A training company runs robotics courses at schools and works open days. It needs a 3D-printed six-axis robot arm with a two-finger gripper, small enough to stand on a bench. Trainers carry the arms from site to site, screw them to a wooden bench top and let beginners program them to pick up and sort small parts. Beginners crash arms, so the company wants to make and replace every structural part itself.

Its workshop prints plastic on desktop machines. It has no moulds and no metalworking machines. One technician assembles the arms with hand tools.

The arm takes its power from a fused 24 V, 100 W box beside it. The box has a latching stop button, and its wiring can still be changed. The lead ends in a four-pin GX12 plug that carries supply, ground and two serial lines from the PC. After a stop the gripper must keep its part and the arm must not drop. The arms work indoors, in dry rooms.

| Need | Target or limit |
|---|---|
| Yearly volume | 50 |
| Payload, anywhere in reach | 0.2 kg |
| Reach from the base's centre, gripper pointing down at the bench | at least 350 mm |
| Return to a taught place at full reach | within 2 mm |
| Turn about the base | at least 300° |
| Half a turn of the base | 5 s at most |
| Flat-sided parts gripped | 5 to 45 mm wide |
| Full stroke of the gripper | 3 s at most |
| Speed of the fingers after a stop | 250 mm/s at most |
| Supply | 24 V, 43 W |
| Footprint on the bench | 150 mm across at most |
| Mass | 3 kg at most |
| Room air | up to 30 °C |
| Gripper off in one piece | four screws at most |

**Design reasoning**

## What a 350 mm reach asks of six joints

The gripper points down at the bench, so the wrist rides above the part and the arm is almost level. I take 195 mm for the upper arm, 170 mm for the forearm and 56 mm from the first wrist axis to the tool's axis. Level, that is 421 mm. With the shoulder 156 mm up and the fingertips on the bench, the arm slopes down by 36 mm and still reaches 419 mm.

The links lie side by side, so that the forearm can fold 150° either way. The offsets along the shoulder axis are 2 + 30 + 24 − 29 − 27 = 0 mm, which brings the tool back into the base's own plane.

For the loads I estimate 0.55 kg for the upper arm with the elbow unit, 0.28 kg for the forearm with its wrist unit, 0.14 kg for each further wrist unit and 0.10 kg for the gripper. With the payload, the shoulder holds 9.81 × 0.40 kg m = 3.9 N m. Pointing the gripper straight out gives the same figure.

| Axis | Needed | Usable / peak |
|---|---|---|
| 1 base | 0.35 N m, to reach 45°/s in 0.3 s | 5.3 / 8.2 N m |
| 2 shoulder | 3.9 N m | 5.3 / 8.2 N m |
| 3 elbow | 1.6 N m | 2.0 / 3.1 N m |
| 4 wrist 1 | 0.4 N m | 0.8 / 1.3 N m |
| 5 wrist 2 | 0.3 N m | 0.8 / 1.3 N m |
| 6 tool roll | under 0.1 N m | 0.8 / 1.3 N m |

Usable torque is holding torque × ratio × 0.44, and peak is the same with 0.68. The holding torques are 0.315, 0.12 and 0.05 N m, the first two with the motors held to 1.1 and 0.6 A for the sake of the teeth. The base needs little torque, but it takes the whole tilting moment, so it shares the shoulder's gears and bearing.

## The choices that shape the arm

| Question | Chosen | Alternative | Why it loses |
|---|---|---|---|
| Reducer | compound planetary, 38.4:1 | two simple stages of 4.4:1 | 19.4:1 gives the shoulder 3.6 N m at a full 1.5 A and the same losses, and little over the 3.9 it needs even at lower ones |
| Joint bearing | loose balls in printed races | bought bearing round the output teeth | tooth roots on 60.5 mm call for a 65 × 85 × 10 bearing; with 3 mm walls the joint grows from 83 to 91 mm |
| Wiring | a driver near each motor, on a four-wire bus | all drivers in the foot | 24 motor wires would cross the base joint |
| Fingers | rolling between two racks | fixed pivots with the same gears | half the force at the tip |

The elbow motor rides at the elbow. It weighs 0.22 kg and costs the shoulder 0.42 N m, which the shoulder has to spare. A belt from the shoulder would save that and add tensioning.

## One gear set in three sizes

A 15-tooth sun drives three stepped planets of 18 and 15 teeth. The large steps roll in a fixed ring of 51 teeth, the small steps in an output ring of 48. The ratio is (1 + 51/15) / (1 − 51 × 15 / (18 × 48)) = 38.4. At 45°/s the motor turns at 288 rpm. An idling 18-tooth wheel between the small steps keeps the planets from tipping.

The large unit has module 1.2, the other two 0.7. At 5.3 N m each large planet passes 5.3 / 0.0288 / 3 = 61 N to the output ring. Over about 8 mm of tooth, with a form factor of 0.33, that is 19 MPa. With 1.5 A in the motor a stall would reach 11 N m and about 40 MPa, which is close to what printed PETG stands. In the elbow at 0.8 A, 83 N on 9.5 mm of finer tooth would give 38 MPa. Beginners will stall both joints, and broken teeth drop the arm, so the controllers hold the base, shoulder and elbow motors to three quarters of these currents. A stall then gives 30 MPa if the planets share the load evenly, and the shoulder keeps 5.3 N m for the 3.9 it needs, the elbow 2.0 for 1.6. A slanting gripper asks about 0.1 N m more of each. The gears can reach 60 °C, where PETG is weaker, so stalls have to be tried on warm units; if teeth break, they must be made longer.

The balls are 4.5 mm: 48, 32 and 26 to a joint. A tilt of 3.9 N m puts 4 × 3.9 / (0.071 × 48) = 4.6 N along the axis on the worst base ball, or about 7 N at 45° with the arm's weight. The race flanks are arched to hug the ball, and I size them for 8 N. The balls also hold the unit together. They go in through a notch that breaks only the upper flank, and a screwed plug restores it.

Two pressed dowels carry the torque from ring to link. At 8.2 N m each takes 8.2 / 0.056 = 146 N, or 4.1 MPa in the plastic on 6 × 6 mm. A third dowel on the axis centres the link.

## Fingers that hold without current

The gripper motor's shaft is an M3 screw that draws up a double-sided rack. Each finger's gear rolls between this rack and a fixed one, so it turns half as far for each millimetre of rack. At 24 N on the rack, each tip presses with 24 / (2 × 46/20) = 5.2 N. With friction of 0.7 on two rubber pads that holds 7 N, against a 2 N part. The M3 thread rises at 3.4°, well below its friction angle, so it locks itself.

Each tip rocks 25° inward and 12° outward, so its pad lies flat from about 0.4 to 55 mm of opening.

## Heat decides the plastic, the bed decides the shape

The motors may reach 60 °C, where PLA softens. Whatever holds or encloses a motor, a board or a joint's gears is therefore PETG.

| Pieces | Material | Process, and what it asks |
|---|---|---|
| Actuator bodies, output rings, gears, race plugs | PETG | filament printing; teeth and races upright, with lead-ins at the tooth ends; the plugs lie on their sides |
| Foot, shoulder and wrist housings, most caps | PETG | filament printing; inner ledges grow out at 45° |
| Upper arm | PETG | filament printing on a flat back, so bending runs along the layers |
| Forearm, turntable, tool flange, fingers, tips, rack | PLA | filament printing; these stay cool |
| Gripper neck and block; cover | PETG; PLA | filament printing |
| Cable grips, finger pads | rubber NBR | laser-cut sheet |
| Driver boards | FR4 | one layout for all seven |

At 50 arms a year printing needs no tooling. The company can print every structural part itself; the longest, the upper arm, takes about 210 × 210 mm of bed at 45°. Dowel holes are reamed by hand, 0.03 mm under size in the rings and 0.03 mm over in the links.

The main bought parts are two NEMA 17 motors of 40 mm, one of 34 mm, three round NEMA 14 pancakes, the gripper's can motor, 206 steel balls, two relays, dowels, screws, nuts, inserts and connectors.

## Cables go round the joints

The motor shaft and sun fill each joint's centre, so nothing can pass through. The flat bus cable starts at a four-pin GX12 socket in the foot and crosses outside in loops. Slit rubber plugs or tight notches hold it where it leaves a link. Motor plugs have five ways and bus plugs four, so they can't be swapped.

## Building and opening it

1. Build each actuator aside: motor, sun, planets, idler, spacer, output ring, balls, plug.
2. Set the base actuator into the foot from above, screw it fast from below and snap in the cover with its board.
3. Add the turntable, shoulder housing and shoulder actuator, then the upper arm, elbow actuator and forearm.
4. Add the three wrist units, each housing before its actuator.
5. Screw on the tool flange and push the finished gripper onto it.

Each motor lead has enough slack for its cap to stand 45 mm off. To take off the gripper, the technician pulls the last wrist cap, unplugs one lead and removes two cross screws.

## Verdict on each target

| Target | Verdict |
|---|---|
| 50 a year | met: no piece needs tooling |
| 0.2 kg | met by calculation at every joint; tooth life and the assumed 0.44 to be tested |
| 350 mm reach | met: 419 mm at the bench |
| Within 2 mm | **missed**: about 4 mm sideways from the base joint alone |
| 300° turn | met: 340° |
| Half turn in 5 s | met by calculation: about 4.3 s |
| Parts of 5 to 45 mm | met: 0.4 to 55 mm |
| Stroke in 3 s | met: 11.8 mm of rack at 5 mm/s is 2.4 s |
| 250 mm/s after a stop | to be tested with the windings shorted: on the 2.2 ohm alone the shoulder's sinking gives about 210 mm/s, and the elbow's adds to it |
| 24 V, 43 W | to be tested: all motors at full current would take 1.8 A and leave no margin; the three largest, held to three quarters of theirs, draw at least a quarter less |
| 150 mm footprint | met: 125 mm, with holes for six No. 6 screws into the bench |
| 3 kg | to be weighed: 2.6 kg estimated |
| 30 °C room | to be tested; controllers hold moves back at 60 °C in the motor |
| Four screws | met: two |

The miss comes from tooth play. In the large unit, 0.16 mm at the output mesh gives 0.32° and the fixed mesh adds 0.27°. At 421 mm that is 4.3 mm. Coming to each place from the same side should take up most of it, which has to be tried. The controllers end every move that way, in teaching as in work, within the 0.7 s that half a turn leaves. If over 2 mm remains, the gears of the base and wrist 2 need closer teeth, and how close they can be printed without binding has to be worked out. The smaller units have about 1° each, which in wrist 2 can add 2 mm at the fingertips. Setting the zeros anew adds more: 0.1 mm at the base's mark, on a 35 mm radius, is 1.2 mm at full reach. The trial must include restarts, and if they spoil the 2 mm, the base needs a homing sensor.

There are three more weak spots. There are no brakes: the supply box's stop relay has to put 2.2 ohm across the rail, so that the motors brake while the arm sinks. A pulled plug or torn cable takes that brake away, so the shoulder and elbow boards each carry a relay that shorts the motor's windings whenever the supply fails. Its 12 V coil lies behind a 10 V Zener diode and lets go at about 11 V. At 45°/s the shoulder's motor turns at 30 rad/s and generates at most 0.42 / 1.5 × 30 = 8.4 V, too little to hold the relay open. How fast both joints then sink together with wrist 1, which has no such relay, and so whether the arm is kept from dropping, has to be tested. If the fingers pass 250 mm/s, these joints need brakes. There are no encoders, so a lost step goes unseen, and the joints are jogged onto index marks after each start, and must be after each crash. Only software limits the joints' travel, and an overrun pulls on a cable; end stops aren't in the model yet and must be added before release.

The model below doesn't have the closer teeth. No arm may go to a school before it returns within 2 mm and its fingers keep to 250 mm/s after a stop.

design.py (build123d, millimetres) builds the pieces and their assembly, and ends with product, the parts list, where each made piece names the folder of its shop programs. Its other words: bodies: what moves as one, the first standing still; joins: how the copies of a body hold; joints: a tree, each at 0 in the pose drawn; stops: copies that meet at the end of a range; couples: gears, screws, belts and cables; cables: drawn only; order: each copy with the way it comes from, and how far; show: about six seconds of the product at work; stands: false if it is held, hung or bolted down; mounted: what a wall, door or bench holds; yearly: how many are made in a year; spec: the ratings, loads, sizes and flows of such a product; drives: what moves each axis; tools: tool points with their payload. Part 1 of 3:

FILE: design.py
"""A printed six-axis desktop arm with a two-finger gripper. Millimetres and degrees."""

import functools
import math
from collections import defaultdict, namedtuple

from build123d import *


# ---------------------------------------------------------------- axes and pose
BASE_FACE = 99  # height of the axis 1 output face
SHOULDER_HEIGHT = 156
SHOULDER_FACE = 2  # axis 2 output face, sideways from axis 1
UPPER_ARM = 195
ELBOW_FACE = 30  # axis 3 output face, sideways from that of axis 2
FOREARM = 170
SADDLE_FACE = 27  # from a wrist drum's axis to the face that it stands on
SADDLE_Z = -29  # where the axis before crosses a wrist drum, behind its output face
LEAN = 26.6  # upper arm, back from upright
ELBOW = 121  # forearm, folded from straight
WRIST_1 = 197.6
WRIST_2 = 270
WRIST_3 = 90

# ---------------------------------------------------------------- fasteners
# Most of the 2-56 screws form their own thread in the plastic; all others go in with a thread lock that is safe on plastics.
Screw = namedtuple("Screw", "d pitch length head high key hole washer flat", defaults=(0, False))
Nut = namedtuple("Nut", "d pitch flats high")
Insert = namedtuple("Insert", "d length screw")
Dowel = namedtuple("Dowel", "d length inside")
Bore = namedtuple("Bore", "place d deep")
SCREW_6 = Screw(3.5, 0.794, 9.5, 5.7, 3.5, 2.8, 3.8)  # 6-32 x 3/8 in socket cap
SCREW_4 = Screw(2.84, 0.635, 9.5, 4.65, 2.84, 2.4, 3.2)  # 4-40 x 3/8 in socket cap
SCREW_2 = Screw(2.18, 0.454, 9.5, 3.55, 2.18, 2.0, 2.4)  # 2-56 x 3/8 in socket cap
BUTTON_2 = Screw(2.18, 0.454, 6.35, 4.1, 1.2, 1.3, 2.4)  # 2-56 x 1/4 in button head
LONG_BUTTON_2 = BUTTON_2._replace(length=15.9)  # 2-56 x 5/8 in
SHORT_BUTTON_2 = BUTTON_2._replace(length=4.76)  # 2-56 x 3/16 in
FLAT_2 = Screw(2.18, 0.454, 6.35, 4.4, 1.3, 1.3, 2.4, flat=True)  # 2-56 x 1/4 in countersunk, 82 degrees
WASHER_D, WASHER_T = 7, 0.5  # captive on the screws that carry the arm's tilting moment
SEMS_6, SEMS_4 = SCREW_6._replace(washer=WASHER_D), SCREW_4._replace(washer=WASHER_D)
CAP_M2 = Screw(2, 0.4, 6, 3.8, 2, 1.5, 2.4)
BUTTON_M3 = Screw(3, 0.5, 14, 5.7, 1.65, 2, 3.4)
FLAT_M3 = Screw(3, 0.5, 8, 6.72, 1.86, 2, 3.4, flat=True)
NUT_6 = Nut(SCREW_6.d, SCREW_6.pitch, 7.94, 2.8)
NUT_4 = Nut(SCREW_4.d, SCREW_4.pitch, 6.35, 2.4)
NUT_M3 = Nut(3, 0.5, 5.5, 2.4)
INSERT_4, INSERT_2 = Insert(4, 5.7, SCREW_4), Insert(3.2, 4, FLAT_2)  # heat-set; the knurl is drawn at the size of the hole
DOWEL_4, DOWEL_5, DOWEL_6 = Dowel(4, 6, 3.6), Dowel(5, 10, 5), Dowel(6, 12, 6)  # inside: the length that is pressed into an output ring
PILOT_2 = 1.85  # a 2-56 screw forms its own thread in this
NUT_PLAY = 0.3
NUT_PRESS = 0.08  # a nut is so much larger than its pocket in an output ring
REAMED = 0.03  # a dowel's hole is reamed so much under size in the ring, and over size in the link
HEAD_PLAY = 0.6
FIT = 0.2  # between printed pieces that push together
EDGE = 0.5  # lead-in and bed chamfers
CLAMP, WASHER_CLAMP = 3.4, 3  # plastic under the head of an output screw, or under its washer
WASHER_BORE = WASHER_D + 2 * FIT
LAYER = 0.2

# ---------------------------------------------------------------- motors
Motor = namedtuple("Motor", "size length front rear pilot pilot_h shaft flat screws leads")
NEMA_PITCH, NEMA_CORNER, MOTOR_THREAD = 31, 4.5, 4.5  # NEMA 17 face
SHAFT_D, SHAFT_FLAT = 5, 2
NEMA_HOLES = tuple((x * NEMA_PITCH / 2, y * NEMA_PITCH / 2) for x in (1, -1) for y in (1, -1))
LONG_NEMA = Motor(42.3, 40, 8, 9, 22, 2, 24, 15, NEMA_HOLES, -90)
SHORT_NEMA = Motor(42.3, 34, 8, 9, 22, 2, 22, 15, NEMA_HOLES, 0)
EAR_PITCH, EAR_R, EAR_T, EAR_ROOT, EAR_HOLE = 43.85, 3, 2, 12, 2.5  # round NEMA 14 flange; a 2-56 screw passes the core of its M3 holes
PANCAKE = Motor(36.5, 12.5, 5, 3, 16, 1.5, 15, 10, ((EAR_PITCH / 2, 0), (-EAR_PITCH / 2, 0)), 90)
GRIP_MOTOR = Motor(25, 13, 3.5, 3, 7, 1.2, 20.5, 0, ((9.5, 0), (-9.5, 0)), 90)  # its shaft is an M3 screw
LEAD_OUT = 0.6  # the leads leave at this share of the rear end cap

# ---------------------------------------------------------------- actuators; z = 0 is the output face, the motor lies below
SUN, BIG_STEP, FIXED_RING = 15, 18, 51  # teeth, motor side
IDLER, SMALL_STEP, OUTPUT_RING = 18, 15, 48  # teeth, output side
PLANETS = 3
PRESSURE_ANGLE, ADDENDUM, DEDENDUM, BACKLASH = 25, 0.9, 1.2, 0.16
SUN_PER_ORBIT = 1 + FIXED_RING / SUN
SPIN_PER_ORBIT = -FIXED_RING / BIG_STEP
IDLER_PER_ORBIT = 1 - SPIN_PER_ORBIT * SMALL_STEP / IDLER
ORBIT_PER_OUTPUT = 1 / (1 + SPIN_PER_ORBIT * SMALL_STEP / OUTPUT_RING)
RATIO = SUN_PER_ORBIT * ORBIT_PER_OUTPUT  # 38.4
# cap and skirt: the ends of the output teeth; ledge and floor: those of the fixed teeth; back: the motor's face
# Two dowels, dowel_r from the axis, take the torque from the output ring to its link (8.2 N m: 4.1 MPa); a third on the axis is the pilot.
# Gears and races run in silicone grease.
Actuator = namedtuple("Actuator", "d module race balls cap skirt ledge floor back bolts screw nut dowel dowel_r hub pin motor motor_screw")
LARGE = Actuator(83, 1.2, 71, 48, -8.2, -16.9, -17.5, -25, -30, 40, SCREW_6, NUT_6, DOWEL_6, 28, 10, 6, LONG_NEMA, FLAT_M3)
MEDIUM = Actuator(58, 0.7, 49.2, 32, -8.2, -18.2, -18.7, -26.6, -29, 24, SCREW_4, NUT_4, DOWEL_5, 18, 7.4, 3.6, SHORT_NEMA, BUTTON_M3)
SMALL = Actuator(48, 0.7, 39.2, 26, -9, -14.2, -15, -20.1, -22.5, 21, SCREW_4, NUT_4, DOWEL_4, 11, 7.4, 3.6, PANCAKE, SCREW_2)
LIP = -1  # the body ends this far behind the output face
RUNNING_GAP = 0.4  # each side of the balls' pitch circle
BALL, RACE_Z, RACE_PLAY, RACE_DEPTH = 4.5, -5.4, 0.01, 2.5  # the races are run in on their balls
RACE_ARC, RACE_ROOT, RACE_MOUTH = 2.4, 25, 55  # each flank hugs the ball with this radius, between these angles (8 N on a ball: 57 MPa)
NOTCH_W, NOTCH_DEPTH = 4.8, 4.4  # the balls' way in
TONGUE_L, TONGUE_TOP, TONGUE_T = 5.2, -1.3, 1.4  # by which its plug is screwed down
TOOTH_LEAD_IN = 0.6  # modules, at the tooth ends that slide into mesh
GLUE_GROOVE, GLUE_GROOVES = 1.6, (200, 270, 340)  # they key the epoxy into a sun's bore
NUT_SEAT = -3.2  # in the output ring
SKIRT_RIM = 1.2  # where the medium ring passes the heads of the motor screws
END_PLAY = 0.2  # over the gears
CARRIER_T, CARRIER_RIM = 1.5, 0.9  # spacer that keeps the planets in phase
RUN_PLAY = 0.3  # on diameter, where printed pieces turn on each other
LARGE_FIXING, LARGE_NUT_SEAT = 34.7, 2.2  # radius of the body's screws, and the wall under their nuts
MEDIUM_FIXING, SMALL_FIXING = (23.9, 6.5), 21  # the medium body's screws stand aside of the motor's leads
Keys = namedtuple("Keys", "inner outer wide high aside")  # four on a housing take the body's torque
LARGE_KEYS, MEDIUM_KEYS, KEY_PLAY = Keys(35.2, 38.5, 8, 4.4, 0), Keys(23, 26, 4, 3, -6.8), 0.25
SMALL_FIXING_ANGLES = [tooth * 360 / FIXED_RING for tooth in (8, 16, -8, -16)]  # each behind a tooth

# ---------------------------------------------------------------- index marks: the zeros are set with the arm upright and the two marks of each joint in line
MARK_W, MARK_DEEP, MARK_L = 1, 0.6, 4  # takes a 1 mm blade across the joint's gap
BASE_MARK = 212  # on the body and on the turntable
RIM_GROOVE = 38.8  # radius of the V groove round the base body's rim
SHOULDER_MARKS, ELBOW_MARKS, WRIST_MARKS = (0, -90), (270, 180), (0, -45)  # on the body, and on the link or the wrist's ring

# ---------------------------------------------------------------- caps, boards and cables
CAP_FIT, CAP_RING = 0.15, 1.2  # a cap's play in its bore, and the height of its locating ring
CATCH_ROOT, CATCH_T, CATCH_W, CATCH_Z = 1.6, 1.2, 5, 14  # its tapered snap arms
BARB, BARB_RAMP = 0.6, 0.6  # the barb's back is a 45 degree ramp: the cap pulls off with about 10 N
SUNK_CAP, SUNK_SEAT = 2.2, 1  # a cap that lies flush: thickness, and width of its cone seat
BOARD_L, BOARD_W, BOARD_T, BOARD_CORNER = 38, 27, 1.6, 5
BOARD_HOLES = ((12, 9.3), (-12, -9.3))
BUS_MOUTH, MOTOR_MOUTH, SOCKET_Z = 18, 12.6, 4  # where the cables enter the JST PH sockets
SOCKET, PLUG, PLUG_NOSE, PLUG_KEY = (9.9, 4.8, 7.6), (9.8, 4.5, 2), (7.8, 3.4, 4.85), (3, 0.5)  # JST PH, 4 ways: width, height, length
SOCKET_DEPTH, SOCKET_PITCH, PLUG_GRIP = 6.25, 2, 0.06  # from its pins to its mouth, from pin to pin, and its friction lock
BUS_WAYS, MOTOR_WAYS = 4, 5  # a motor's plug has an empty way in the middle, so that it enters no bus socket
CHIP, CHIP_AT = (4.4, 9.7, 1.2), (0, -1.1)  # HTSSOP-28
RELAY, RELAY_AT = (10, 6.5, 5.2), (5, -10.1)  # only on the boards of the shoulder and the elbow
SINK_W, SINK_H, SINK_BASE, SINK_FINS, FIN_T = 11, 8.2, 1.7, 4, 0.8  # with its adhesive tape
POST_D, POST_H, SPACER_H = 5, 6.2, 6.6
VENT_W = 2.4  # air slots, too narrow for a finger
CABLE_SLOT = (13, 6)  # passes a bus plug's corners by 0.35, and the gripper motor's plug sideways
BUS_D, BUS_W = 2, 6.4  # the flat cable's thickness and width
LEAD_D, THIN_LEAD_D, SLEEVE_D = 1.2, 1, 1.8  # the sleeve holds the gripper motor's four AWG 30 leads
GRIP_SEAT, GRIP_T, GRIP_LIP = (14.2, 7.2), 3, 1  # the slit rubber plug that holds the cable, behind the lip of a slot
SQUEEZE = 0.5  # of that plug in its seat, and of the cable in the plug or in a notch

# ---------------------------------------------------------------- foot and turntable
FOOT_D, FOOT_TOP_D, FOOT_H = 125, 86, 74
FOOT_SLOPE = math.degrees(math.atan2(FOOT_D - FOOT_TOP_D, 2 * FOOT_H))
POCKETS, POCKET_R, POCKET_D, POCKET_Z = 6, 55.5, 7.2, 7  # for No. 6 screws into the bench
POCKET_LIP = 1  # in place of a knife edge round each pocket
FOOT_BORE, FOOT_RING = 43, 19  # radius and height of the board's chamber
SEAT_BORE = 31  # inner radius of the seats of the large bodies
INLET_Z, INLET_PANEL, INLET_SPOT, INLET_TUNNEL = 31, 2, 19, 17  # seat of the GX12 socket at the back
FOOT_SLOT_Z = 60  # the bus leaves above it
FOOT_CATCHES = (45, 135, 225, 315)
FOOT_VENTS_X, FOOT_VENTS_Z = (8.5, 13, 17.5), ((5, 15), (48, 64))  # at the back: air comes in by the board and leaves beside the motor's upper half
DISC_D, DISC_T = 70, 12.5
BRACKET_X, BRACKET_W, FLARE_T = (17, 54), 50, 3

# ---------------------------------------------------------------- shoulder, about the axis 2 actuator
BAND_END, HOUSING_FRONT, HOUSING_REAR = -12, -14.5, -71.6
SHOULDER_CAP = 2.4
TAB_HALF, TAB_L = 7.6, 34  # degrees each side, and length, of the cap's keys
SHOULDER_BORE, LUG_W = 38.5, 11
CRADLE_X, CRADLE_Z = 15.5, (-34.5, -46)  # upright screws into the bracket
CRADLE_SEAT, CRADLE_NUT = 35.2, 41.7  # their heads and nuts, below axis 2
NUT_WELL = 10.5  # the nuts are dropped in between, and slide outward
TOP_HOLES = (-23.1, *CRADLE_Z)
VENTS, VENT_HALF, VENT_L = (82, 98), 6, 6  # air comes in under the drum and leaves by the top holes; a blade here lifts the cap
BOARD_WALL, BOARD_BOSS, SHOULDER_BOARD_Z = (21.8, 24), 2.2, 15.1  # the board stands beside the motor
SHOULDER_EXIT, SHOULDER_EXIT_Z = 66, 13.5  # angle and height of the cable slots
SHOULDER_CATCHES = (55, 140, -55, -140)
SHOULDER_VENTS, SHOULDER_VENTS_Z = (16, 22, 28, 34), (-66, -44)  # at the back, below and above the board

# ---------------------------------------------------------------- upper arm: x toward the elbow, z = 0 on the axis 2 ring
ARM_BACK = -46.6
ARM_TUBE_D, ARM_TUBE_Z = 42, -21.6
HUB_ROUND, OVERHANG = 13, 52  # the hub's crown leaves its flat face at a slope that prints
ARM_BLEND = 5  # from the hub into the tube
FACET = 48  # slope of the facets beside a tube's flat back
ARM_BORE, ARM_BORE_START = 32, 24
ARM_INLET, ELBOW_CHANNEL = 85, 45  # the bus enters the tube, and the length of its way into the elbow
ELBOW_BORE, ELBOW_GUIDE, ELBOW_LUG = 25.6, 12, 4.6  # chamber, square motor guide and screw seats
ELBOW_OUTLET = 7.8  # the bus leaves the drum this far from its back
LEAD_GROOVE = (7, 3)  # width and depth: a motor's leads pass here as it goes in
ELBOW_CATCHES, ELBOW_CATCH_ROOT = (70, 160, 250, 340), 2.3
ELBOW_VENTS, ELBOW_VENT_PITCH, ELBOW_VENT_L = 4, 4.5, 36  # in the cap

# ---------------------------------------------------------------- forearm: x toward the wrist, z = 0 on the axis 3 ring
FORE_HUB, FORE_CAP = 48, 2
FORE_TUBE_D, FORE_TUBE_Z = 37, 24
FORE_NOTCH_W, FORE_NOTCH_R = 7, 25
FORE_HUB_BORE, FORE_FLOOR, FORE_BORE, FORE_END_WALL = 23, 7.2, 26.8, 9
FORE_OUTLET = 118  # the bus leaves the tube
FORE_CATCHES = (60, 130, -60, -130)

# ---------------------------------------------------------------- wrist housings, about their own actuators
WRIST_REAR, WRIST_CAP = -53.5, 1.6
WRIST_BORE, WRIST_FLANGE, SADDLE_D = 21.6, 3, 29
SADDLE_SCREWS, SADDLE_RING = (90, 180, 270), 225  # its screws, and the filling notch of the ring before, from the drum's output end
DOOR_HALF = 38  # degrees each side: the driver's way to the saddle screws, shut by the cap's tab
WRIST_NOTCHES = ((90, BUS_W - SQUEEZE), (-90, BUS_W - SQUEEZE), (-45, SLEEVE_D - FIT))  # angle and width: each grips its cable by the edges
WRIST_VENTS, WRIST_VENTS_Z = (45, -45), (-46.5, -30.5)  # each side of the saddle
EAR_WINDOW = 7  # the motor's outer ear stands 0.9 out of the drum through a notch in the door
WRIST_CATCHES = (28, 131, -28, -131)

# ---------------------------------------------------------------- gripper: x across, y up from the block's lower face
NECK_D, NECK_L, NECK_GAP, NECK_WAIST = 35, 25.6, 1, 1
NECK_BORE, NECK_SCREWS, NECK_SLOT_Z = 26.4, 15.3, 14.6  # room for the motor, and the way out for its plug
FLANGE_D, FLANGE_H, FLANGE_TURN = 28, 7.4, 315  # the tool flange, on which the whole gripper is pushed
FLANGE_SCREW_Z, FLANGE_KEY = 4.6, (4, 3.6)  # its two cross screws, and its key's width and height
BLOCK_W, BLOCK_H, BLOCK_T = 66, 30, 22
BLOCK_SHOULDER, BLOCK_TOP = 18, 49.4  # its chamfers start at this height and leave this width
BLOCK_END = 50.6  # from the axis 6 ring
BLOCK_WALL, BLOCK_ROOF, BLOCK_FLOOR, BLOCK_FLOOR_W = 2, 3.5, 3.3, 14  # roof and floor stop the rack at the motor's stall
COVER_LEDGE = 1.6  # carries the free end of that floor
COVER_SCREWS = tuple((x, y) for x in (30.1, -30.1) for y in (4, 16))
GRIP_MODULE, GRIP_TEETH, GRIP_GEAR = 1, 20, (16, 11.5)  # a finger's gear, and its centre
GRIP_CORE, GRIP_SECTOR = 7.5, (-27, 45)  # it is toothed only where it rolls
GRIP_R = GRIP_MODULE * GRIP_TEETH / 2
GRIP_SHUT, GRIP_OPEN = 9.7, 2.1  # the rack's travel up and down
GUIDE_W, GUIDE_H, RACK_NUT_Y = 3, 1.4, 12.5
FINGER_W, FINGER_ACROSS = 17.6, 8
FINGER_ROOT, FINGER_SPLAY, KNEE_DROP = 17.7, 33, 25.7  # it leaves the block here, at this angle, and bends this far down
TIP_ANGLE, TIP_L = 37.5, 15.6
TIP_PIVOT, TIP_HEEL = 11, 3.6  # from the knee to the pivot, and from there back to the finger's end face
TIP_ROCK = (-25, 12)  # the tip rocks inward and outward so far that its pad lies flat on the work at every opening
LUG_T, LUG_L, LUG_PLAY = 5.2, 6.6, 0.15  # the finger's lug, across the finger and along the pivot
TIP_SLEEVE, TIP_RING, TIP_LAP = (3.18, 2.3, 9.5), (3.18, 1), 0.8  # the pivot's sleeve, and the O-ring that steadies the tip in the gap of the lap
PAD_T, PAD_BACK = 1, 1  # rubber on the tip's mitred end, and the wall behind it: 5 N a finger then hold 7 N
PAD_L, PAD_MITRE = 10, 35  # the mitre turns the pad from the tip's axis toward the work
TIP_END = TIP_L - TIP_PIVOT
TIP_T = FINGER_ACROSS * math.cos(math.radians(TIP_ANGLE))
KNEE = (FINGER_ROOT + KNEE_DROP * math.tan(math.radians(FINGER_SPLAY)), -KNEE_DROP)
TIP_FRAME = Pos(*KNEE) * Rot(0, 0, -90 - TIP_ANGLE) * Pos(TIP_PIVOT, 0)  # x runs from the pivot to the tip

# ---------------------------------------------------------------- GX12-4 panel socket
CIRCULAR_GX_RING = 4  # pins on the circle
CIRCULAR_GX_MID = 0  # pins in the middle, 0 or 1
CIRCULAR_GX_PC = 5.4  # pins' circle
CIRCULAR_GX_PIND = 1  # pin diameter
CIRCULAR_GX_THREAD = 12  # thread, pitch 1 mm
CIRCULAR_GX_FRONT = 9.5  # from the panel's back to the front end
CIRCULAR_GX_FLANGE = 15  # flange diameter
CIRCULAR_GX_FT = 2  # flange thickness
CIRCULAR_GX_REAR = 12  # diameter behind the flange
CIRCULAR_GX_BACK = 6.5  # from the panel's back to the insert's end
CIRCULAR_GX_CUP = 3.5  # length of the solder cups
CIRCULAR_GX_L = 19.5  # length overall
CIRCULAR_GX_INSIDE = 9.6  # bore for the plug
CIRCULAR_GX_NUT = 14  # nut across flats
CIRCULAR_GX_NUTT = 2  # nut thickness

CUT = Mode.SUBTRACT


# ================================================================ sketches and features
def polar(r, angle):
    return (r * math.cos(math.radians(angle)), r * math.sin(math.radians(angle)))


def spot(frame, *point):
    return [round(v, 4) for v in (frame * Pos(*point or (0, 0, 0))).position]


def way(frame, *vector):
    return [round(v, 6) for v in (frame * Pos(*vector or (0, 0, 1))).position - frame.position]


def radial(angle, z):
    """A place on the z axis whose own z points outward."""
    return Rot(0, 0, angle) * Pos(0, 0, z) * Rot(0, 90, 0)


def outline(*corners, on=Plane.XY):
    with BuildSketch(on) as sketch:
        Polygon(*corners, align=None)
    return sketch.sketch


def section(*corners):
    """Half a section through the z axis, from (radius, height) corners."""
    return outline(*corners, on=Plane.XZ)


def turned(*corners, mode=Mode.ADD):
    revolve(section(*corners), Axis.Z, mode=mode)


def sector(half_section, middle, half, mode=Mode.ADD):
    revolve(Rot(0, 0, middle - half) * half_section, Axis.Z, 2 * half, mode=mode)


def prism(sketch, low, high, mode=Mode.ADD):
    extrude(Pos(0, 0, low) * sketch, high - low, dir=(0, 0, 1), mode=mode)


def rod(d, low, high, mode=Mode.ADD):
    with Locations((0, 0, (low + high) / 2)):
        Cylinder(d / 2, high - low, mode=mode)


def taper(d_low, d_high, low, high, mode=Mode.ADD):
    with Locations((0, 0, (low + high) / 2)):
        Cone(d_low / 2, d_high / 2, high - low, mode=mode)


def bar(x0, x1, wide, low, high, mode=Mode.ADD):
    with Locations(((x0 + x1) / 2, 0, (low + high) / 2)):
        Box(x1 - x0, wide, high - low, mode=mode)


def drum(d, low, high, edge_low=EDGE, edge_high=EDGE):
    turned((0, low), (d / 2 - edge_low, low), (d / 2, low + edge_low), (d / 2, high - edge_high), (d / 2 - edge_high, high), (0, high))


def hexagon(flats, low, high, narrows=0):
    """A hexagonal bar with two flats square to x."""
    with BuildPart() as bar_:
        with BuildSketch(Plane.XY.offset(low)):
            RegularPolygon(flats / 2, 6, major_radius=False, rotation=30)
        extrude(amount=high - low, taper=narrows)
    return bar_.part


def cable_slot(deep):
    """A mouth that passes the plug, and behind its lip the seat of a cable grip; z points out of the wall."""
    with BuildPart() as slot:
        with BuildSketch(Plane.XY.offset(-GRIP_LIP)):
            SlotOverall(*CABLE_SLOT)
        extrude(amount=3 * GRIP_LIP)
        with BuildSketch(Plane.XY.offset(-deep)):
            SlotOverall(*GRIP_SEAT)
        extrude(amount=deep - GRIP_LIP)
    return slot.part


def bridged(hole, span, z):
    """Over a recess, two layers bridge across and then along, so that the hole's rim isn't printed in the air."""
    bar(-hole / 2, hole / 2, span, z, z + LAYER, CUT)
    bar(-hole / 2, hole / 2, hole, z, z + 2 * LAYER, CUT)


def dowel_places(a):
    """The pilot and the two driving dowels, in the ring's frame."""
    return [(DOWEL_4, Location()), (a.dowel, Pos(0, a.dowel_r)), (a.dowel, Pos(0, -a.dowel_r))]


def ring_bores(a):
    """Place, diameter and depth of the holes that the dowels are pressed into; z points into the ring."""
    return [Bore(place * Rot(180, 0, 0), dowel.d - REAMED, dowel.inside) for dowel, place in dowel_places(a)]


def link_bores(a, face=Location()):
    """Those that a link slides onto; face is the ring's, in the link's frame."""
    return [Bore(face * place, dowel.d + REAMED, dowel.length - dowel.inside + FIT) for dowel, place in dowel_places(a)]


def dowel_holes(bores):
    for place, d, deep in bores:
        with Locations(place):
            rod(d, 0, deep, CUT)
            taper(d + 0.6, d, 0, 0.3, CUT)


def key(k):
    """A key that stands on z = 0, with a lead-in."""
    with BuildPart() as lug:
        with Locations((0, k.aside)):
            bar(k.inner, k.outer, k.wide, 0, k.high)
        chamfer(lug.edges().group_by(Axis.Z)[-1], EDGE)
    return lug.part


def keyways(k, back):
    with PolarLocations(0, 4), Locations((0, k.aside)):
        bar(k.inner - FIT, k.outer + FIT, k.wide + KEY_PLAY, back, back + k.high + FIT, CUT)


def side_mark(angle, r, low):
    with Locations(Rot(0, 0, angle)):
        bar(r - MARK_DEEP, r + 1, MARK_W, low, low + MARK_L, CUT)


def face_mark(angle, inner, outer, z):
    with Locations(Rot(0, 0, angle)):
        bar(inner, outer, MARK_W, z - MARK_DEEP, z, CUT)


def tooth_lead_in(a, teeth, z, end, inside=False):
    """Breaks the tips at the end of the teeth at height z; end: 1 for an upper end, -1 for a lower one."""
    out, size = -1 if inside else 1, TOOTH_LEAD_IN * a.module
    tip = a.module * (teeth / 2 + out * ADDENDUM)
    turned((tip - out * size, z), (tip + out * size, z), (tip + out * size, z - 2 * end * size), mode=CUT)


@functools.cache
def gear(module, teeth, inside=False):
    """An involute wheel with a tooth on +x; inside: the room in a ring gear, with a gap on +x."""
    involute = lambda a: math.tan(a) - a
    pitch, angle = module * teeth / 2, math.radians(PRESSURE_ANGLE)
    base = pitch * math.cos(angle)
    root, tip = (pitch - module * ADDENDUM, pitch + module * DEDENDUM) if inside else (pitch - module * DEDENDUM, pitch + module * ADDENDUM)
    thick = (math.pi * module + (BACKLASH if inside else -BACKLASH)) / 2
    start = max(root, base)
    flank = [(r, math.degrees(thick / 2 / pitch + involute(angle) - involute(math.acos(base / r)))) for r in (start, (2 * start + tip) / 3, tip)]
    left, right = [polar(r, a) for r, a in flank], [polar(r, -a) for r, a in flank]
    foot = (root - module, flank[0][1])
    with BuildSketch() as tooth:
        with BuildLine():
            ThreePointArc(*right)
            Line(right[-1], left[-1])
            ThreePointArc(*left)
            Polyline(left[0], polar(*foot), polar(foot[0], -foot[1]), right[0])
        make_face()
    with BuildSketch() as wheel:
        Circle(root)
        with PolarLocations(0, teeth):
            add(tooth.sketch)
    return wheel.sketch


def half_pitch_on(sketch, teeth):
    return Rot(0, 0, 180 / teeth) * sketch


def nema_outline(size):
    with BuildSketch() as square:
        Rectangle(size, size)
        chamfer(square.vertices(), NEMA_CORNER)
    return square.sketch


def ear_outline(play=0.0):
    """The two ears of the round motor's flange."""
    with BuildSketch() as ears:
        with PolarLocations(0, 2):
            Polygon((0, -EAR_ROOT / 2 - play), (PANCAKE.size / 2 - 1, -EAR_ROOT / 2 - play), (EAR_PITCH / 2, -EAR_R - play), (EAR_PITCH / 2, EAR_R + play),
                    (PANCAKE.size / 2 - 1, EAR_ROOT / 2 + play), (0, EAR_ROOT / 2 + play), align=None)
        with Locations(*PANCAKE.screws):
            Circle(EAR_R + play)
    return ears.sketch


# ================================================================ actuators
def orbit_radius(a):
    return a.module * (SUN + BIG_STEP) / 2


def gear_top(a):
    return a.cap - END_PLAY


def carrier_z(a):
    return a.cap + END_PLAY / 2


def carrier_d(a):
    return 2 * (orbit_radius(a) + CARRIER_RIM) + a.pin


def flank(angle):
    """A point of the race's section, from the ball's centre, at that angle from the race's plane."""
    offset = polar(BALL / 2 + RACE_PLAY - RACE_ARC, 45)
    return tuple(centre + arm for centre, arm in zip(offset, polar(RACE_ARC, angle)))


RACE_RAMP = math.tan(math.radians(90 - RACE_MOUTH))  # the flanks run out straight at this slope, and the balls go in along it
RACE_APEX = flank(RACE_MOUTH)[1] + flank(RACE_MOUTH)[0] * RACE_RAMP


def race_groove(a):
    """Four-point grooves with arched flanks, half in the body and half in the ring."""
    with BuildSketch(Plane.XZ * Pos(a.race / 2, RACE_Z)) as groove:
        with BuildLine():
            Line((RACE_DEPTH, 0), flank(RACE_ROOT))
            ThreePointArc(flank(RACE_ROOT), flank(45), flank(RACE_MOUTH))
            Line(flank(RACE_MOUTH), (0, RACE_APEX))
            mirror(about=Plane.XZ)
            mirror(about=Plane.YZ)
        make_face()
    revolve(groove.sketch, Axis.Z, mode=CUT)


def body_inside(a, mark):
    """Outer race, fixed ring gear, motor seat and index mark."""
    bore = a.race / 2 + RUNNING_GAP
    turned((0, a.ledge), (bore, a.ledge), (bore, LIP - EDGE), (bore + EDGE, LIP), (0, LIP), mode=CUT)
    race_groove(a)
    prism(half_pitch_on(gear(a.module, FIXED_RING, True), FIXED_RING), a.floor, a.ledge, CUT)
    tooth_lead_in(a, FIXED_RING, a.ledge, 1, inside=True)
    rod(a.motor.pilot + FIT, a.back, a.floor, CUT)
    taper(a.motor.pilot + FIT + 2 * EDGE, a.motor.pilot + FIT, a.back, a.back + EDGE, CUT)
    screw = a.motor_screw
    with Locations(*a.motor.screws):
        if a.motor is PANCAKE:
            rod(PILOT_2, a.back, a.back + screw.length - EAR_T + 0.6, CUT)
        else:
            rod(screw.hole, a.back, motor_screw_seat(a).position.Z, CUT)
        if screw.flat:
            taper(screw.d, screw.head, a.floor - screw.high, a.floor, CUT)
    r, deep = a.d / 2, LIP - MARK_DEEP
    over_rim = section((bore - 1, 0), (bore - 1, deep), (r - 2 * MARK_DEEP, deep), (r - MARK_DEEP, deep - MARK_DEEP), (r - MARK_DEEP, LIP - MARK_L), (r + 1, LIP - MARK_L), (r + 1, 0))
    extrude(Rot(0, 0, mark) * over_rim, MARK_W / 2, both=True, mode=CUT)


def motor_screw_seat(a):
    """The round motor is screwed on by its ears from behind, the square ones from inside the body."""
    if a.motor is PANCAKE:
        return Pos(0, 0, a.back - EAR_T) * Rot(180, 0, 0)
    return Pos(0, 0, a.floor if a.motor_screw.flat else a.ledge)


def medium_fixings():
    return [Rot(0, 0, 90 * k) * Pos(*MEDIUM_FIXING) for k in range(4)]


def large_fixings():
    """Four nuts slide into the floor from the rim; the housing shuts them in."""
    seat, flats = LARGE.back + LARGE_NUT_SEAT, NUT_4.flats + NUT_PLAY
    with PolarLocations(LARGE_FIXING, 4, 45):
        rod(SCREW_4.hole, LARGE.back, LARGE.back + SCREW_4.length - CLAMP + 1, CUT)
        add(Rot(0, 0, 30) * hexagon(flats, seat, seat + NUT_4.high + FIT), mode=CUT)
        bar(0, LARGE.d / 2 - LARGE_FIXING, flats, seat, seat + NUT_4.high + FIT, CUT)
        bridged(SCREW_4.hole, flats, seat + NUT_4.high + FIT)
    keyways(LARGE_KEYS, LARGE.back)


def make_base_body():
    with BuildPart() as body:
        drum(LARGE.d, LARGE.back, LIP)
        turned((RIM_GROOVE - MARK_DEEP, LIP), (RIM_GROOVE, LIP - EDGE), (RIM_GROOVE + MARK_DEEP, LIP), mode=CUT)
        body_inside(LARGE, BASE_MARK)
        large_fixings()
    return body.part


def make_shoulder_body():
    r, spigot = LARGE.d / 2, SHOULDER_BORE - FIT
    with BuildPart() as body:
        turned((0, LARGE.back), (spigot - EDGE, LARGE.back), (spigot, LARGE.back + EDGE), (spigot, BAND_END - (r - spigot)), (r, BAND_END), (r, LIP - EDGE), (r - EDGE, LIP), (0, LIP))
        body_inside(LARGE, SHOULDER_MARKS[0])
        large_fixings()
    return body.part


def make_elbow_body():
    with BuildPart() as body:
        drum(MEDIUM.d, MEDIUM.back, LIP, edge_low=0.3)
        body_inside(MEDIUM, ELBOW_MARKS[0])
        with Locations(*medium_fixings()):
            rod(INSERT_4.d, MEDIUM.back, MEDIUM.back + INSERT_4.length + 1, CUT)
        keyways(MEDIUM_KEYS, MEDIUM.back)
    return body.part


def make_wrist_body():
    with BuildPart() as body:
        drum(SMALL.d, SMALL.back, LIP, edge_low=0.3)
        body_inside(SMALL, WRIST_MARKS[0])
        with Locations(*[polar(SMALL_FIXING, angle) for angle in SMALL_FIXING_ANGLES]):
            rod(PILOT_2, SMALL.back, SMALL.back + SCREW_2.length - WRIST_FLANGE + 0.6, CUT)
    return body.part


def ring_blank(a):
    drum(a.race - 2 * RUNNING_GAP, a.skirt, 0, 0.3, 0.3)
    race_groove(a)


def plug_screw_r(a):
    return a.race / 2 - NOTCH_DEPTH - TONGUE_L / 2


def plug_screw(a):
    """The small ring's stops short of the carrier, which passes under it."""
    return ("Short button screw No 2", SHORT_BUTTON_2) if a is SMALL else ("Button screw No 2", BUTTON_2)


def filling_notch(a):
    """Takes away the ring's upper flank only: its floor is the lower flank, carried on as a ramp."""
    r, notch, seat = a.race / 2, a.race / 2 - NOTCH_DEPTH, TONGUE_TOP - TONGUE_T
    lip = (r - flank(RACE_MOUTH)[0], RACE_Z - flank(RACE_MOUTH)[1])
    with BuildPart() as room:
        turned((r, 1), (r, RACE_Z), lip, (notch, RACE_Z - RACE_APEX + NOTCH_DEPTH * RACE_RAMP), (notch, 1))
        bar(0, r, NOTCH_W, a.cap, 1, Mode.INTERSECT)
        bar(notch - TONGUE_L, notch + 1, NOTCH_W, seat, 1)
    return room.part


def output_ring(a):
    nut = NUT_SEAT - a.nut.high
    with BuildPart() as ring:
        ring_blank(a)
        prism(gear(a.module, OUTPUT_RING, True), a.skirt, a.cap, CUT)
        tooth_lead_in(a, OUTPUT_RING, a.skirt, -1, inside=True)
        if a.motor_screw is BUTTON_M3:
            rim, heads = a.module * (OUTPUT_RING / 2 + DEDENDUM) + SKIRT_RIM, a.ledge + BUTTON_M3.high + EDGE
            turned((rim, a.skirt), (a.race / 2, a.skirt), (a.race / 2, heads), (rim, heads), mode=CUT)
        rod(carrier_d(a) + 2 * RUNNING_GAP, a.cap, carrier_z(a) + CARRIER_T + END_PLAY, CUT)
        rod(SHAFT_D + 1, a.cap, -DOWEL_4.inside - 1.6, CUT)
        dowel_holes(ring_bores(a))
        with PolarLocations(a.bolts / 2, 4, 45):  # each nut is pressed home through a wider mouth
            rod(a.screw.hole, a.cap, 0, CUT)
            add(hexagon(a.nut.flats + NUT_PLAY, a.cap, nut - NUT_PLAY), mode=CUT)
            add(hexagon(a.nut.flats + NUT_PLAY, nut - NUT_PLAY, nut + NUT_PLAY, narrows=30), mode=CUT)
            add(hexagon(a.nut.flats - NUT_PRESS, a.cap, NUT_SEAT), mode=CUT)
        add(filling_notch(a), mode=CUT)
        with Locations((plug_screw_r(a), 0)):
            rod(PILOT_2, TONGUE_TOP - plug_screw(a)[1].length - FIT / 2, 0, CUT)
        if a is SMALL:
            face_mark(WRIST_MARKS[1], a.race / 2 - MARK_L, a.race / 2, 0)
    return ring.part


def race_plug(a):
    """Puts back the ring's upper flank in the filling notch, and is screwed down by its tongue."""
    notch, wide = a.race / 2 - NOTCH_DEPTH + FIT / 2, NOTCH_W - FIT
    with BuildPart() as plug:
        ring_blank(a)
        bar(notch, a.d / 2, wide, RACE_Z - RACE_APEX + NOTCH_DEPTH * RACE_RAMP + FIT / 2, 0, Mode.INTERSECT)
        bar(notch - TONGUE_L, notch, wide, TONGUE_TOP - TONGUE_T, TONGUE_TOP)
        with Locations((plug_screw_r(a), 0)):
            rod(BUTTON_2.hole, TONGUE_TOP - TONGUE_T, 0, CUT)
    return plug.part


def sun(a):
    """Keyed by the shaft's flat and bedded on it in epoxy (0.5 MPa at a stall); it passes the motor's pilot hole, and the idler runs on its hub."""
    low, top, flat_end = a.floor + END_PLAY, gear_top(a), a.back + a.motor.shaft - a.motor.flat
    bore = SHAFT_D + FIT / 2
    with BuildPart() as wheel:
        prism(gear(a.module, SUN), low, a.ledge)
        tooth_lead_in(a, SUN, a.ledge, 1)
        turned((0, a.ledge), (a.hub / 2, a.ledge), (a.hub / 2, top - 0.3), (a.hub / 2 - 0.3, top), (0, top))
        rod(bore, low, flat_end, CUT)
        taper(bore + 2 * EDGE, bore, low, low + EDGE, CUT)
        with BuildSketch(Plane.XY.offset(flat_end)):
            Circle(bore / 2)
            with Locations((0, SHAFT_FLAT + FIT / 4 + bore / 2)):
                Rectangle(bore, bore, mode=CUT)
        extrude(amount=top - flat_end, mode=CUT)
        with Locations(*[polar(bore / 2, angle) for angle in GLUE_GROOVES]):
            rod(GLUE_GROOVE, low, (top if a is LARGE else a.ledge) - 1, CUT)
    return wheel.part


def idler(a):
    top = gear_top(a)
    with BuildPart() as wheel:
        prism(gear(a.module, IDLER), a.skirt, top)
        tooth_lead_in(a, IDLER, a.skirt, -1)
        rod(a.module * (IDLER - 2 * DEDENDUM) - FIT, a.ledge + 0.05, a.skirt)
        rod(a.hub + RUN_PLAY, a.ledge, top, CUT)
        taper(a.hub + RUN_PLAY, a.hub + RUN_PLAY + 2 * EDGE, top - EDGE, top, CUT)
    return wheel.part


def planet(a):
    """A tooth of the small step stands over a gap of the big one; a groove marks it and points outward."""
    low, step, top = a.floor + END_PLAY / 2, a.ledge - END_PLAY, gear_top(a)
    neck, tip = a.module * (BIG_STEP / 2 - DEDENDUM) - FIT / 2, a.module * (SMALL_STEP / 2 + DEDENDUM)
    with BuildPart() as wheel:
        prism(gear(a.module, SMALL_STEP), step, top)
        turned((neck, step), (tip, step), (tip, step + 0.3 + tip - neck), (neck, step + 0.3), mode=CUT)
        prism(half_pitch_on(gear(a.module, BIG_STEP), BIG_STEP), low, step)
        rod(a.pin + RUN_PLAY, low, top, CUT)
        taper(a.pin + RUN_PLAY, a.pin + RUN_PLAY + 0.6, top - 0.3, top, CUT)
        tooth_lead_in(a, SMALL_STEP, top, 1)
        tooth_lead_in(a, BIG_STEP, low, -1)
        face_mark(0, 0, neck, top)
    return wheel.part


def carrier(a):
    """Carries no torque: it spaces the planets and lies in the output ring."""
    end, low = a.floor + 2, carrier_z(a)
    with BuildPart() as plate:
        drum(carrier_d(a), low, low + CARRIER_T, 0.3, 0.3)
        rod(SHAFT_D + RUN_PLAY, low, low + CARRIER_T, CUT)
        with PolarLocations(orbit_radius(a), PLANETS):
            rod(a.pin, end + EDGE, low)
            taper(a.pin - 2 * EDGE, a.pin, end, end + EDGE)
    return plate.part


def make_large_ring():
    return output_ring(LARGE)


def make_medium_ring():
    return output_ring(MEDIUM)


def make_small_ring():
    return output_ring(SMALL)


def make_large_plug():
    return race_plug(LARGE)


def make_medium_plug():
    return race_plug(MEDIUM)


def make_small_plug():
    return race_plug(SMALL)


def make_large_sun():
    return sun(LARGE)


def make_medium_sun():
    return sun(MEDIUM)


def make_small_sun():
    return sun(SMALL)


def make_large_idler():
    return idler(LARGE)


def make_medium_idler():
    return idler(MEDIUM)


def make_small_idler():
    return idler(SMALL)


def make_large_planet():
    return planet(LARGE)


def make_medium_planet():
    return planet(MEDIUM)


def make_small_planet():
    return planet(SMALL)


def make_large_carrier():
    return carrier(LARGE)


def make_medium_carrier():
    return carrier(MEDIUM)


def make_small_carrier():
    return carrier(SMALL)


# ================================================================ caps; z = 0 is the inner face
def catches(bore, angles, root=CATCH_ROOT):
    """A locating ring, and springy arms whose barbs drop into the housing's groove."""
    r = bore - CAP_FIT
    turned((r - root, 0), (r, 0), (r, CAP_RING), (r - root, CAP_RING))
    arm = section((r - root, CAP_RING), (r, CAP_RING), (r, CATCH_Z - BARB_RAMP), (r + BARB, CATCH_Z), (r + BARB, CATCH_Z + 0.2), (r - 0.2, CATCH_Z + 2), (r - CATCH_T, CATCH_Z + 2))
    for angle in angles:
        sector(arm, angle, math.degrees(CATCH_W / 2 / r))


def catch_groove(bore, inner_face, way=1, mode=CUT):
    """For the barbs of a cap whose arms point along way."""
    r = bore - CAP_FIT
    corners = [(r, -BARB_RAMP - 0.05), (r + BARB + 0.2, 0.2 * BARB_RAMP / BARB - 0.05), (r + BARB + 0.2, 0.5), (r, 2.2)]
    turned(*[(radius, inner_face + way * (CATCH_Z + z)) for radius, z in corners], mode=mode)


def sunk_cap(bore):
    rim = bore + SUNK_SEAT - CAP_FIT
    turned((0, -SUNK_CAP), (rim, -SUNK_CAP), (rim, bore - rim), (bore - CAP_FIT, CAP_FIT), (bore - CAP_FIT, 0.5), (bore - 1, 0.5), (bore - 1, 0), (0, 0))
    bar(-bore - SUNK_SEAT, -bore + 1.5, 6, -SUNK_CAP, -SUNK_CAP + 1, CUT)  # for a screwdriver's blade


def sunk_seat(bore, inner_face, mode=CUT):
    turned((0, inner_face - SUNK_CAP), (bore + SUNK_SEAT, inner_face - SUNK_CAP), (bore + SUNK_SEAT, inner_face - SUNK_SEAT), (bore, inner_face), (0, inner_face), mode=mode)
    catch_groove(bore, inner_face, mode=mode)


def board_posts(board):
    with Locations(*[Pos(*tuple((board * Pos(*hole)).position)[:2]) for hole in BOARD_HOLES]):
        rod(POST_D, 0, POST_H)
        taper(POST_D + 2, POST_D, 0, 1)
        rod(PILOT_2, POST_H + SPACER_H + 2 * BOARD_T - LONG_BUTTON_2.length - 0.5, POST_H, CUT)


FOOT_BOARD = Pos(0, 0, POST_H) * Rot(0, 0, 180)
SHOULDER_BOARD = Plane((BOARD_WALL[1] + BOARD_BOSS, 0, SHOULDER_BOARD_Z), x_dir=(0, 1, 0), z_dir=(1, 0, 0)).location
ELBOW_BOARD = Pos(0, 0, POST_H + BOARD_T) * Rot(180, 0, 0)  # its parts face the cap
WRIST_BOARD = Rot(0, 0, 90) * ELBOW_BOARD  # its motor socket faces away from the door
SOCKET_OVER_CAP = POST_H + BOARD_T - SOCKET_Z
BUS_SOCKETS = {side: Plane((side * BUS_MOUTH, 0, SOCKET_Z), x_dir=(0, side, 0), z_dir=(side, 0, 0)).location for side in (-1, 1)}  # z points out of the mouth
MOTOR_SOCKET = Plane((0, MOTOR_MOUTH, SOCKET_Z), x_dir=(-1, 0, 0), z_dir=(0, 1, 0)).location


def make_foot_cover():
    with BuildPart() as cover:
        sunk_cap(FOOT_BORE)
        catches(FOOT_BORE, FOOT_CATCHES)
        board_posts(FOOT_BOARD)
    return cover.part


def make_shoulder_cap():
    r = LARGE.d / 2
    with BuildPart() as cap:
        turned((0, -SHOULDER_CAP), (r - EDGE, -SHOULDER_CAP), (r, EDGE - SHOULDER_CAP), (r, 0), (0, 0))
        catches(SHOULDER_BORE, SHOULDER_CATCHES)
        for angle in (0, 180):
            sector(section((SHOULDER_BORE, 0), (r, 0), (r, TAB_L), (SHOULDER_BORE, TAB_L)), angle, TAB_HALF)
        bar(*BOARD_WALL, BOARD_L - 4, 0, SHOULDER_BOARD_Z + BOARD_W / 2 + 1)
        with Locations(*[SHOULDER_BOARD * Pos(*hole) for hole in BOARD_HOLES]):
            taper(POST_D + 2 * BOARD_BOSS, POST_D, -BOARD_BOSS, 0)
            rod(PILOT_2, -BUTTON_2.length, 0, CUT)
    return cap.part


def make_elbow_cap():
    with BuildPart() as cap:
        sunk_cap(ELBOW_BORE)
        catches(ELBOW_BORE, ELBOW_CATCHES, ELBOW_CATCH_ROOT)
        board_posts(ELBOW_BOARD)
        with BuildSketch():
            with GridLocations(ELBOW_VENT_PITCH, 0, ELBOW_VENTS, 1):
                SlotOverall(ELBOW_VENT_L, VENT_W, rotation=90)
        extrude(amount=-SUNK_CAP, mode=CUT)
    return cap.part


def make_forearm_cap():
    r = MEDIUM.d / 2
    with BuildPart() as cap:
        turned((0, -FORE_CAP), (r - EDGE, -FORE_CAP), (r, EDGE - FORE_CAP), (r, 0), (0, 0))
        bar(FORE_NOTCH_R, r + 1, FORE_NOTCH_W, -FORE_CAP, 0, CUT)
        catches(FORE_HUB_BORE, FORE_CATCHES)
    return cap.part


def make_wrist_cap():
    r, door = SMALL.d / 2, SMALL.back - WRIST_REAR - 2 * FIT
    with BuildPart() as cap:
        turned((0, -WRIST_CAP), (r - EDGE, -WRIST_CAP), (r, EDGE - WRIST_CAP), (r, 0), (0, 0))
        catches(WRIST_BORE, WRIST_CATCHES)
        sector(section((WRIST_BORE, 0), (r, 0), (r, door), (WRIST_BORE, door)), 180, DOOR_HALF - 0.4)
        bar(-r - 1, 1 - WRIST_BORE, EAR_WINDOW, door - EAR_T - SCREW_2.high, door, CUT)
        board_posts(WRIST_BOARD)
    return cap.part


def make_board_spacer():
    with BuildPart() as spacer:
        rod(POST_D, 0, SPACER_H)
        rod(BUTTON_2.hole + FIT, 0, SPACER_H, CUT)
    return spacer.part


def make_cable_grip():
    """Slides over the flat cable and is squeezed through a slot's mouth; a pull on the cable seats it on the lip."""
    with BuildPart() as grip:
        with BuildSketch():
            SlotOverall(GRIP_SEAT[0], GRIP_SEAT[1] + SQUEEZE)
        extrude(amount=GRIP_T)
        bar(-BUS_W / 2, GRIP_SEAT[0], BUS_D - SQUEEZE, 0, GRIP_T, CUT)
    return grip.part


def board_corners():
    x, y, c = BOARD_L / 2, BOARD_W / 2, BOARD_CORNER
    return [(x, y - c), (x - c, y), (c - x, y), (-x, y - c), (-x, c - y), (c - x, -y), (x - c, -y), (x, c - y)]


def make_driver_board():
    with BuildPart() as board:
        prism(outline(*board_corners()), 0, BOARD_T)
        with Locations(*BOARD_HOLES):
            rod(BUTTON_2.hole, 0, BOARD_T, CUT)
    return board.part


# ================================================================ links
def foot_radius(z):
    return FOOT_D / 2 - z * math.tan(math.radians(FOOT_SLOPE))


def foot_wall(z):
    """On the cone's back at that height; its z points out of the wall."""
    return Pos(0, foot_radius(z), z) * Rot(FOOT_SLOPE - 90, 0, 0)


INLET = foot_wall(INLET_Z) * Pos(0, 0, -INLET_PANEL - 1)
FOOT_CABLE = foot_wall(FOOT_SLOT_Z) * Rot(0, 0, 90)

def make_foot():
    seat = BASE_FACE + LARGE.back
    under, deep = seat - WASHER_CLAMP, FOOT_D / 2 - SEAT_BORE
    slope = math.radians(FOOT_SLOPE)
    with BuildPart() as lip:  # blunts the knife edge round the lower half of a pocket
        with BuildSketch(foot_wall((FOOT_D / 2 - POCKET_R - POCKET_LIP) / math.tan(slope)) * Pos(0, 0, -POCKET_LIP)):
            Ellipse(POCKET_D / 2 + FIT, POCKET_D / 2 / math.sin(slope) + FIT)
        extrude(amount=2 * POCKET_LIP)
    with BuildPart() as foot:
        taper(FOOT_D, FOOT_TOP_D, 0, FOOT_H)
        turned((0, 0), (FOOT_BORE, 0), (FOOT_BORE, FOOT_RING), (SEAT_BORE, FOOT_RING + FOOT_BORE - SEAT_BORE), (SEAT_BORE, seat),
               (LARGE.d / 2 + FIT, seat), (LARGE.d / 2 + FIT, FOOT_H - EDGE), (LARGE.d / 2 + FIT + EDGE, FOOT_H), (0, FOOT_H), mode=CUT)
        with PolarLocations(POCKET_R, POCKETS):
            rod(POCKET_D, POCKET_Z, FOOT_H, CUT)
            rod(SCREW_6.hole, 0, POCKET_Z, CUT)
        with PolarLocations(0, POCKETS, 90):
            add(lip.part, mode=CUT)
        with PolarLocations(LARGE_FIXING, 4, 45):
            rod(SCREW_4.hole, under, seat, CUT)
            rod(WASHER_BORE, 0, under, CUT)
            bar(-WASHER_D, 0, WASHER_BORE, 0, under, CUT)
            bridged(SCREW_4.hole, WASHER_BORE, under)
        with PolarLocations(0, 4):
            add(Pos(0, 0, seat) * key(LARGE_KEYS))
        with Locations(*[Pos(side * x, 0) * Rot(0, 0, 90) for side in (1, -1) for x in FOOT_VENTS_X]):
            for low, high in FOOT_VENTS_Z:
                bar(0, FOOT_D / 2, VENT_W, low, high, CUT)
        sunk_seat(FOOT_BORE, SUNK_CAP)
        with Locations(INLET):
            rod(CIRCULAR_GX_THREAD + FIT, 0, INLET_PANEL, CUT)
            taper(INLET_SPOT, INLET_SPOT + 6, INLET_PANEL, INLET_PANEL + 3, CUT)
        with BuildSketch(INLET):  # a teardrop: y points down
            Circle(INLET_TUNNEL / 2)
            Polygon(polar(INLET_TUNNEL / 2, -45), polar(INLET_TUNNEL / 2, -135), (0, -INLET_TUNNEL / math.sqrt(2)), align=None)
        extrude(amount=-deep, mode=CUT)
        with Locations(FOOT_CABLE):
            add(cable_slot(deep), mode=CUT)
    return foot.part


SHOULDER_UNIT = Plane((SHOULDER_FACE, 0, SHOULDER_HEIGHT), x_dir=(0, 1, 0), z_dir=(-1, 0, 0)).location
SHOULDER_CABLES = {side: radial(side * SHOULDER_EXIT, SHOULDER_EXIT_Z) * Pos(0, 0, LARGE.d / 2) for side in (1, -1)}  # below and above
CRADLE_SCREWS = [Pos(side * CRADLE_X, 0, z) * Rot(-90, 0, 0) for side in (1, -1) for z in CRADLE_Z]


def make_turntable():
    """The disc on the axis 1 ring, with the flared bracket that cradles the shoulder; z = 0 on the ring."""
    unit, waist, r = Pos(0, 0, -BASE_FACE) * SHOULDER_UNIT, BRACKET_W / 2, DISC_D / 2
    top, roof = SHOULDER_HEIGHT - BASE_FACE - waist, SHOULDER_HEIGHT - BASE_FACE - CRADLE_NUT
    floor, flats = roof - NUT_6.high - FIT, NUT_6.flats + NUT_PLAY
    with BuildPart() as table:
        bracket = outline((-r, 0), (r, 0), (r, FLARE_T), (waist, DISC_T), (waist, top), (-waist, top), (-waist, DISC_T), (-r, FLARE_T), on=Plane.YZ.offset(BRACKET_X[0]))
        extrude(bracket, BRACKET_X[1] - BRACKET_X[0], dir=(1, 0, 0))
        rod(DISC_D, 0, DISC_T)
        with Locations(unit):
            rod(LARGE.d, HOUSING_REAR, 0, CUT)
        with PolarLocations(LARGE.bolts / 2, 4, 45):
            rod(SCREW_6.hole, 0, WASHER_CLAMP, CUT)
            rod(WASHER_BORE, WASHER_CLAMP, top, CUT)
        dowel_holes(link_bores(LARGE))
        side_mark(BASE_MARK, r, 0)
        with Locations(*[Pos(SHOULDER_FACE - z, 0) * Rot(0, 0, 90) for z in CRADLE_Z]):
            bar(-NUT_WELL, NUT_WELL, flats, floor, top, CUT)
            bar(-CRADLE_X, CRADLE_X, flats, floor, roof, CUT)
            with Locations((CRADLE_X, 0), (-CRADLE_X, 0)):
                add(Rot(0, 0, 30) * hexagon(flats, floor, roof), mode=CUT)
                rod(SCREW_6.hole, floor - 1, top, CUT)
                bridged(SCREW_6.hole, flats, roof)
    return table.part


def make_shoulder_housing():
    r, under = LARGE.d / 2, LARGE.back - WASHER_CLAMP
    lug = section((SEAT_BORE, LARGE.back), (SHOULDER_BORE + 1, LARGE.back), (SHOULDER_BORE + 1, under - SHOULDER_BORE - 1 + SEAT_BORE), (SEAT_BORE, under))
    spot_r, end = (SCREW_6.head + HEAD_PLAY) / 2, min(CRADLE_Z) - SCREW_6.d
    pad = outline((CRADLE_SEAT, LARGE.back), (CRADLE_SEAT, end), (CRADLE_SEAT + 1.6, end - 1.6), (CRADLE_SEAT + 1.6, LARGE.back), on=Plane.YZ)
    with BuildPart() as wall_key:  # it grows out of the bore at 45 degrees
        add(Pos(0, 0, LARGE.back) * key(LARGE_KEYS._replace(outer=SHOULDER_BORE + 1)))
        chin = section((LARGE_KEYS.inner, LARGE.back), (SHOULDER_BORE + 1, LARGE.back), (SHOULDER_BORE + 1, LARGE.back + LARGE_KEYS.inner - SHOULDER_BORE - 1))
        extrude(chin, LARGE_KEYS.wide / 2, both=True)
    with BuildPart() as housing:
        turned((SHOULDER_BORE, HOUSING_REAR), (r, HOUSING_REAR), (r, HOUSING_FRONT), (SHOULDER_BORE + 1, HOUSING_FRONT), (SHOULDER_BORE, HOUSING_FRONT - 1))
        for angle in (45, 135, 225, 315):
            sector(lug, angle, math.degrees(LUG_W / 2 / LARGE_FIXING))
        with PolarLocations(LARGE_FIXING, 4, 45):
            rod(SCREW_4.hole, under, LARGE.back, CUT)
            rod(WASHER_BORE, HOUSING_REAR, under, CUT)
            bar(-WASHER_D, 0, WASHER_BORE, HOUSING_REAR, under, CUT)
            bridged(SCREW_4.hole, WASHER_BORE, under)
        with PolarLocations(0, 4):
            add(wall_key.part)
        with Locations(*[Rot(0, 0, side * angle) for side in (1, -1) for angle in SHOULDER_VENTS]):
            bar(SHOULDER_BORE - 1, r + 1, VENT_W, *SHOULDER_VENTS_Z, CUT)
        catch_groove(SHOULDER_BORE, HOUSING_REAR)
        slot = section((SHOULDER_BORE - 1, HOUSING_REAR), (r + 1, HOUSING_REAR), (r + 1, HOUSING_REAR + TAB_L + FIT), (SHOULDER_BORE - 1, HOUSING_REAR + TAB_L + FIT))
        for angle in (0, 180):
            sector(slot, angle, TAB_HALF + 0.25, CUT)
        vent = section((SHOULDER_BORE - 1, HOUSING_REAR), (r + 1, HOUSING_REAR), (r + 1, HOUSING_REAR + VENT_L), (SHOULDER_BORE - 1, HOUSING_REAR + VENT_L))
        for angle in VENTS:
            sector(vent, angle, VENT_HALF, CUT)
        for x in (CRADLE_X, -CRADLE_X):
            along(pad, x - spot_r - FIT, x + spot_r + FIT)
        with Locations(*CRADLE_SCREWS):
            rod(SCREW_6.hole, SEAT_BORE, r, CUT)
            rod(2 * spot_r, SEAT_BORE, CRADLE_SEAT, CUT)
        with Locations(*[Pos(x, 0, z) * Rot(90, 0, 0) for x in (CRADLE_X, -CRADLE_X) for z in TOP_HOLES]):  # the driver reaches the cradle screws through these
            rod(SCREW_6.hole, SEAT_BORE, r, CUT)
        with Locations(*[Pos(0, 0, HOUSING_REAR) * slot for slot in SHOULDER_CABLES.values()]):
            add(cable_slot(GRIP_LIP + GRIP_T), mode=CUT)
    return housing.part


def tube_outside(d, z, back):
    """A round tube about height z whose flat back, at height back, lies on the printer's bed."""
    r = d / 2
    touch = polar(r, FACET - 90)
    flat = (r - (z - back) * math.cos(math.radians(FACET))) / math.sin(math.radians(FACET))
    with BuildSketch(Plane.YZ) as tube:
        with BuildLine():
            ThreePointArc((touch[0], z + touch[1]), (0, z + r), (-touch[0], z + touch[1]))
            Polyline((-touch[0], z + touch[1]), (-flat, back), (flat, back), (touch[0], z + touch[1]))
        make_face()
    return tube.sketch


def tube_inside(d, z):
    """A bore with a 45 degree roof and a short bridge."""
    r = d / 2
    touch, roof = polar(r, 45), r + 0.6
    flat = r * math.sqrt(2) - roof
    with BuildSketch(Plane.YZ) as bore:
        with BuildLine():
            ThreePointArc((touch[0], z + touch[1]), (0, z - r), (-touch[0], z + touch[1]))
            Polyline((-touch[0], z + touch[1]), (-flat, z + roof), (flat, z + roof), (touch[0], z + touch[1]))
        make_face()
    return bore.sketch


def along(sketch, x0, x1, mode=Mode.ADD):
    extrude(Pos(x0, 0, 0) * sketch, x1 - x0, dir=(1, 0, 0), mode=mode)
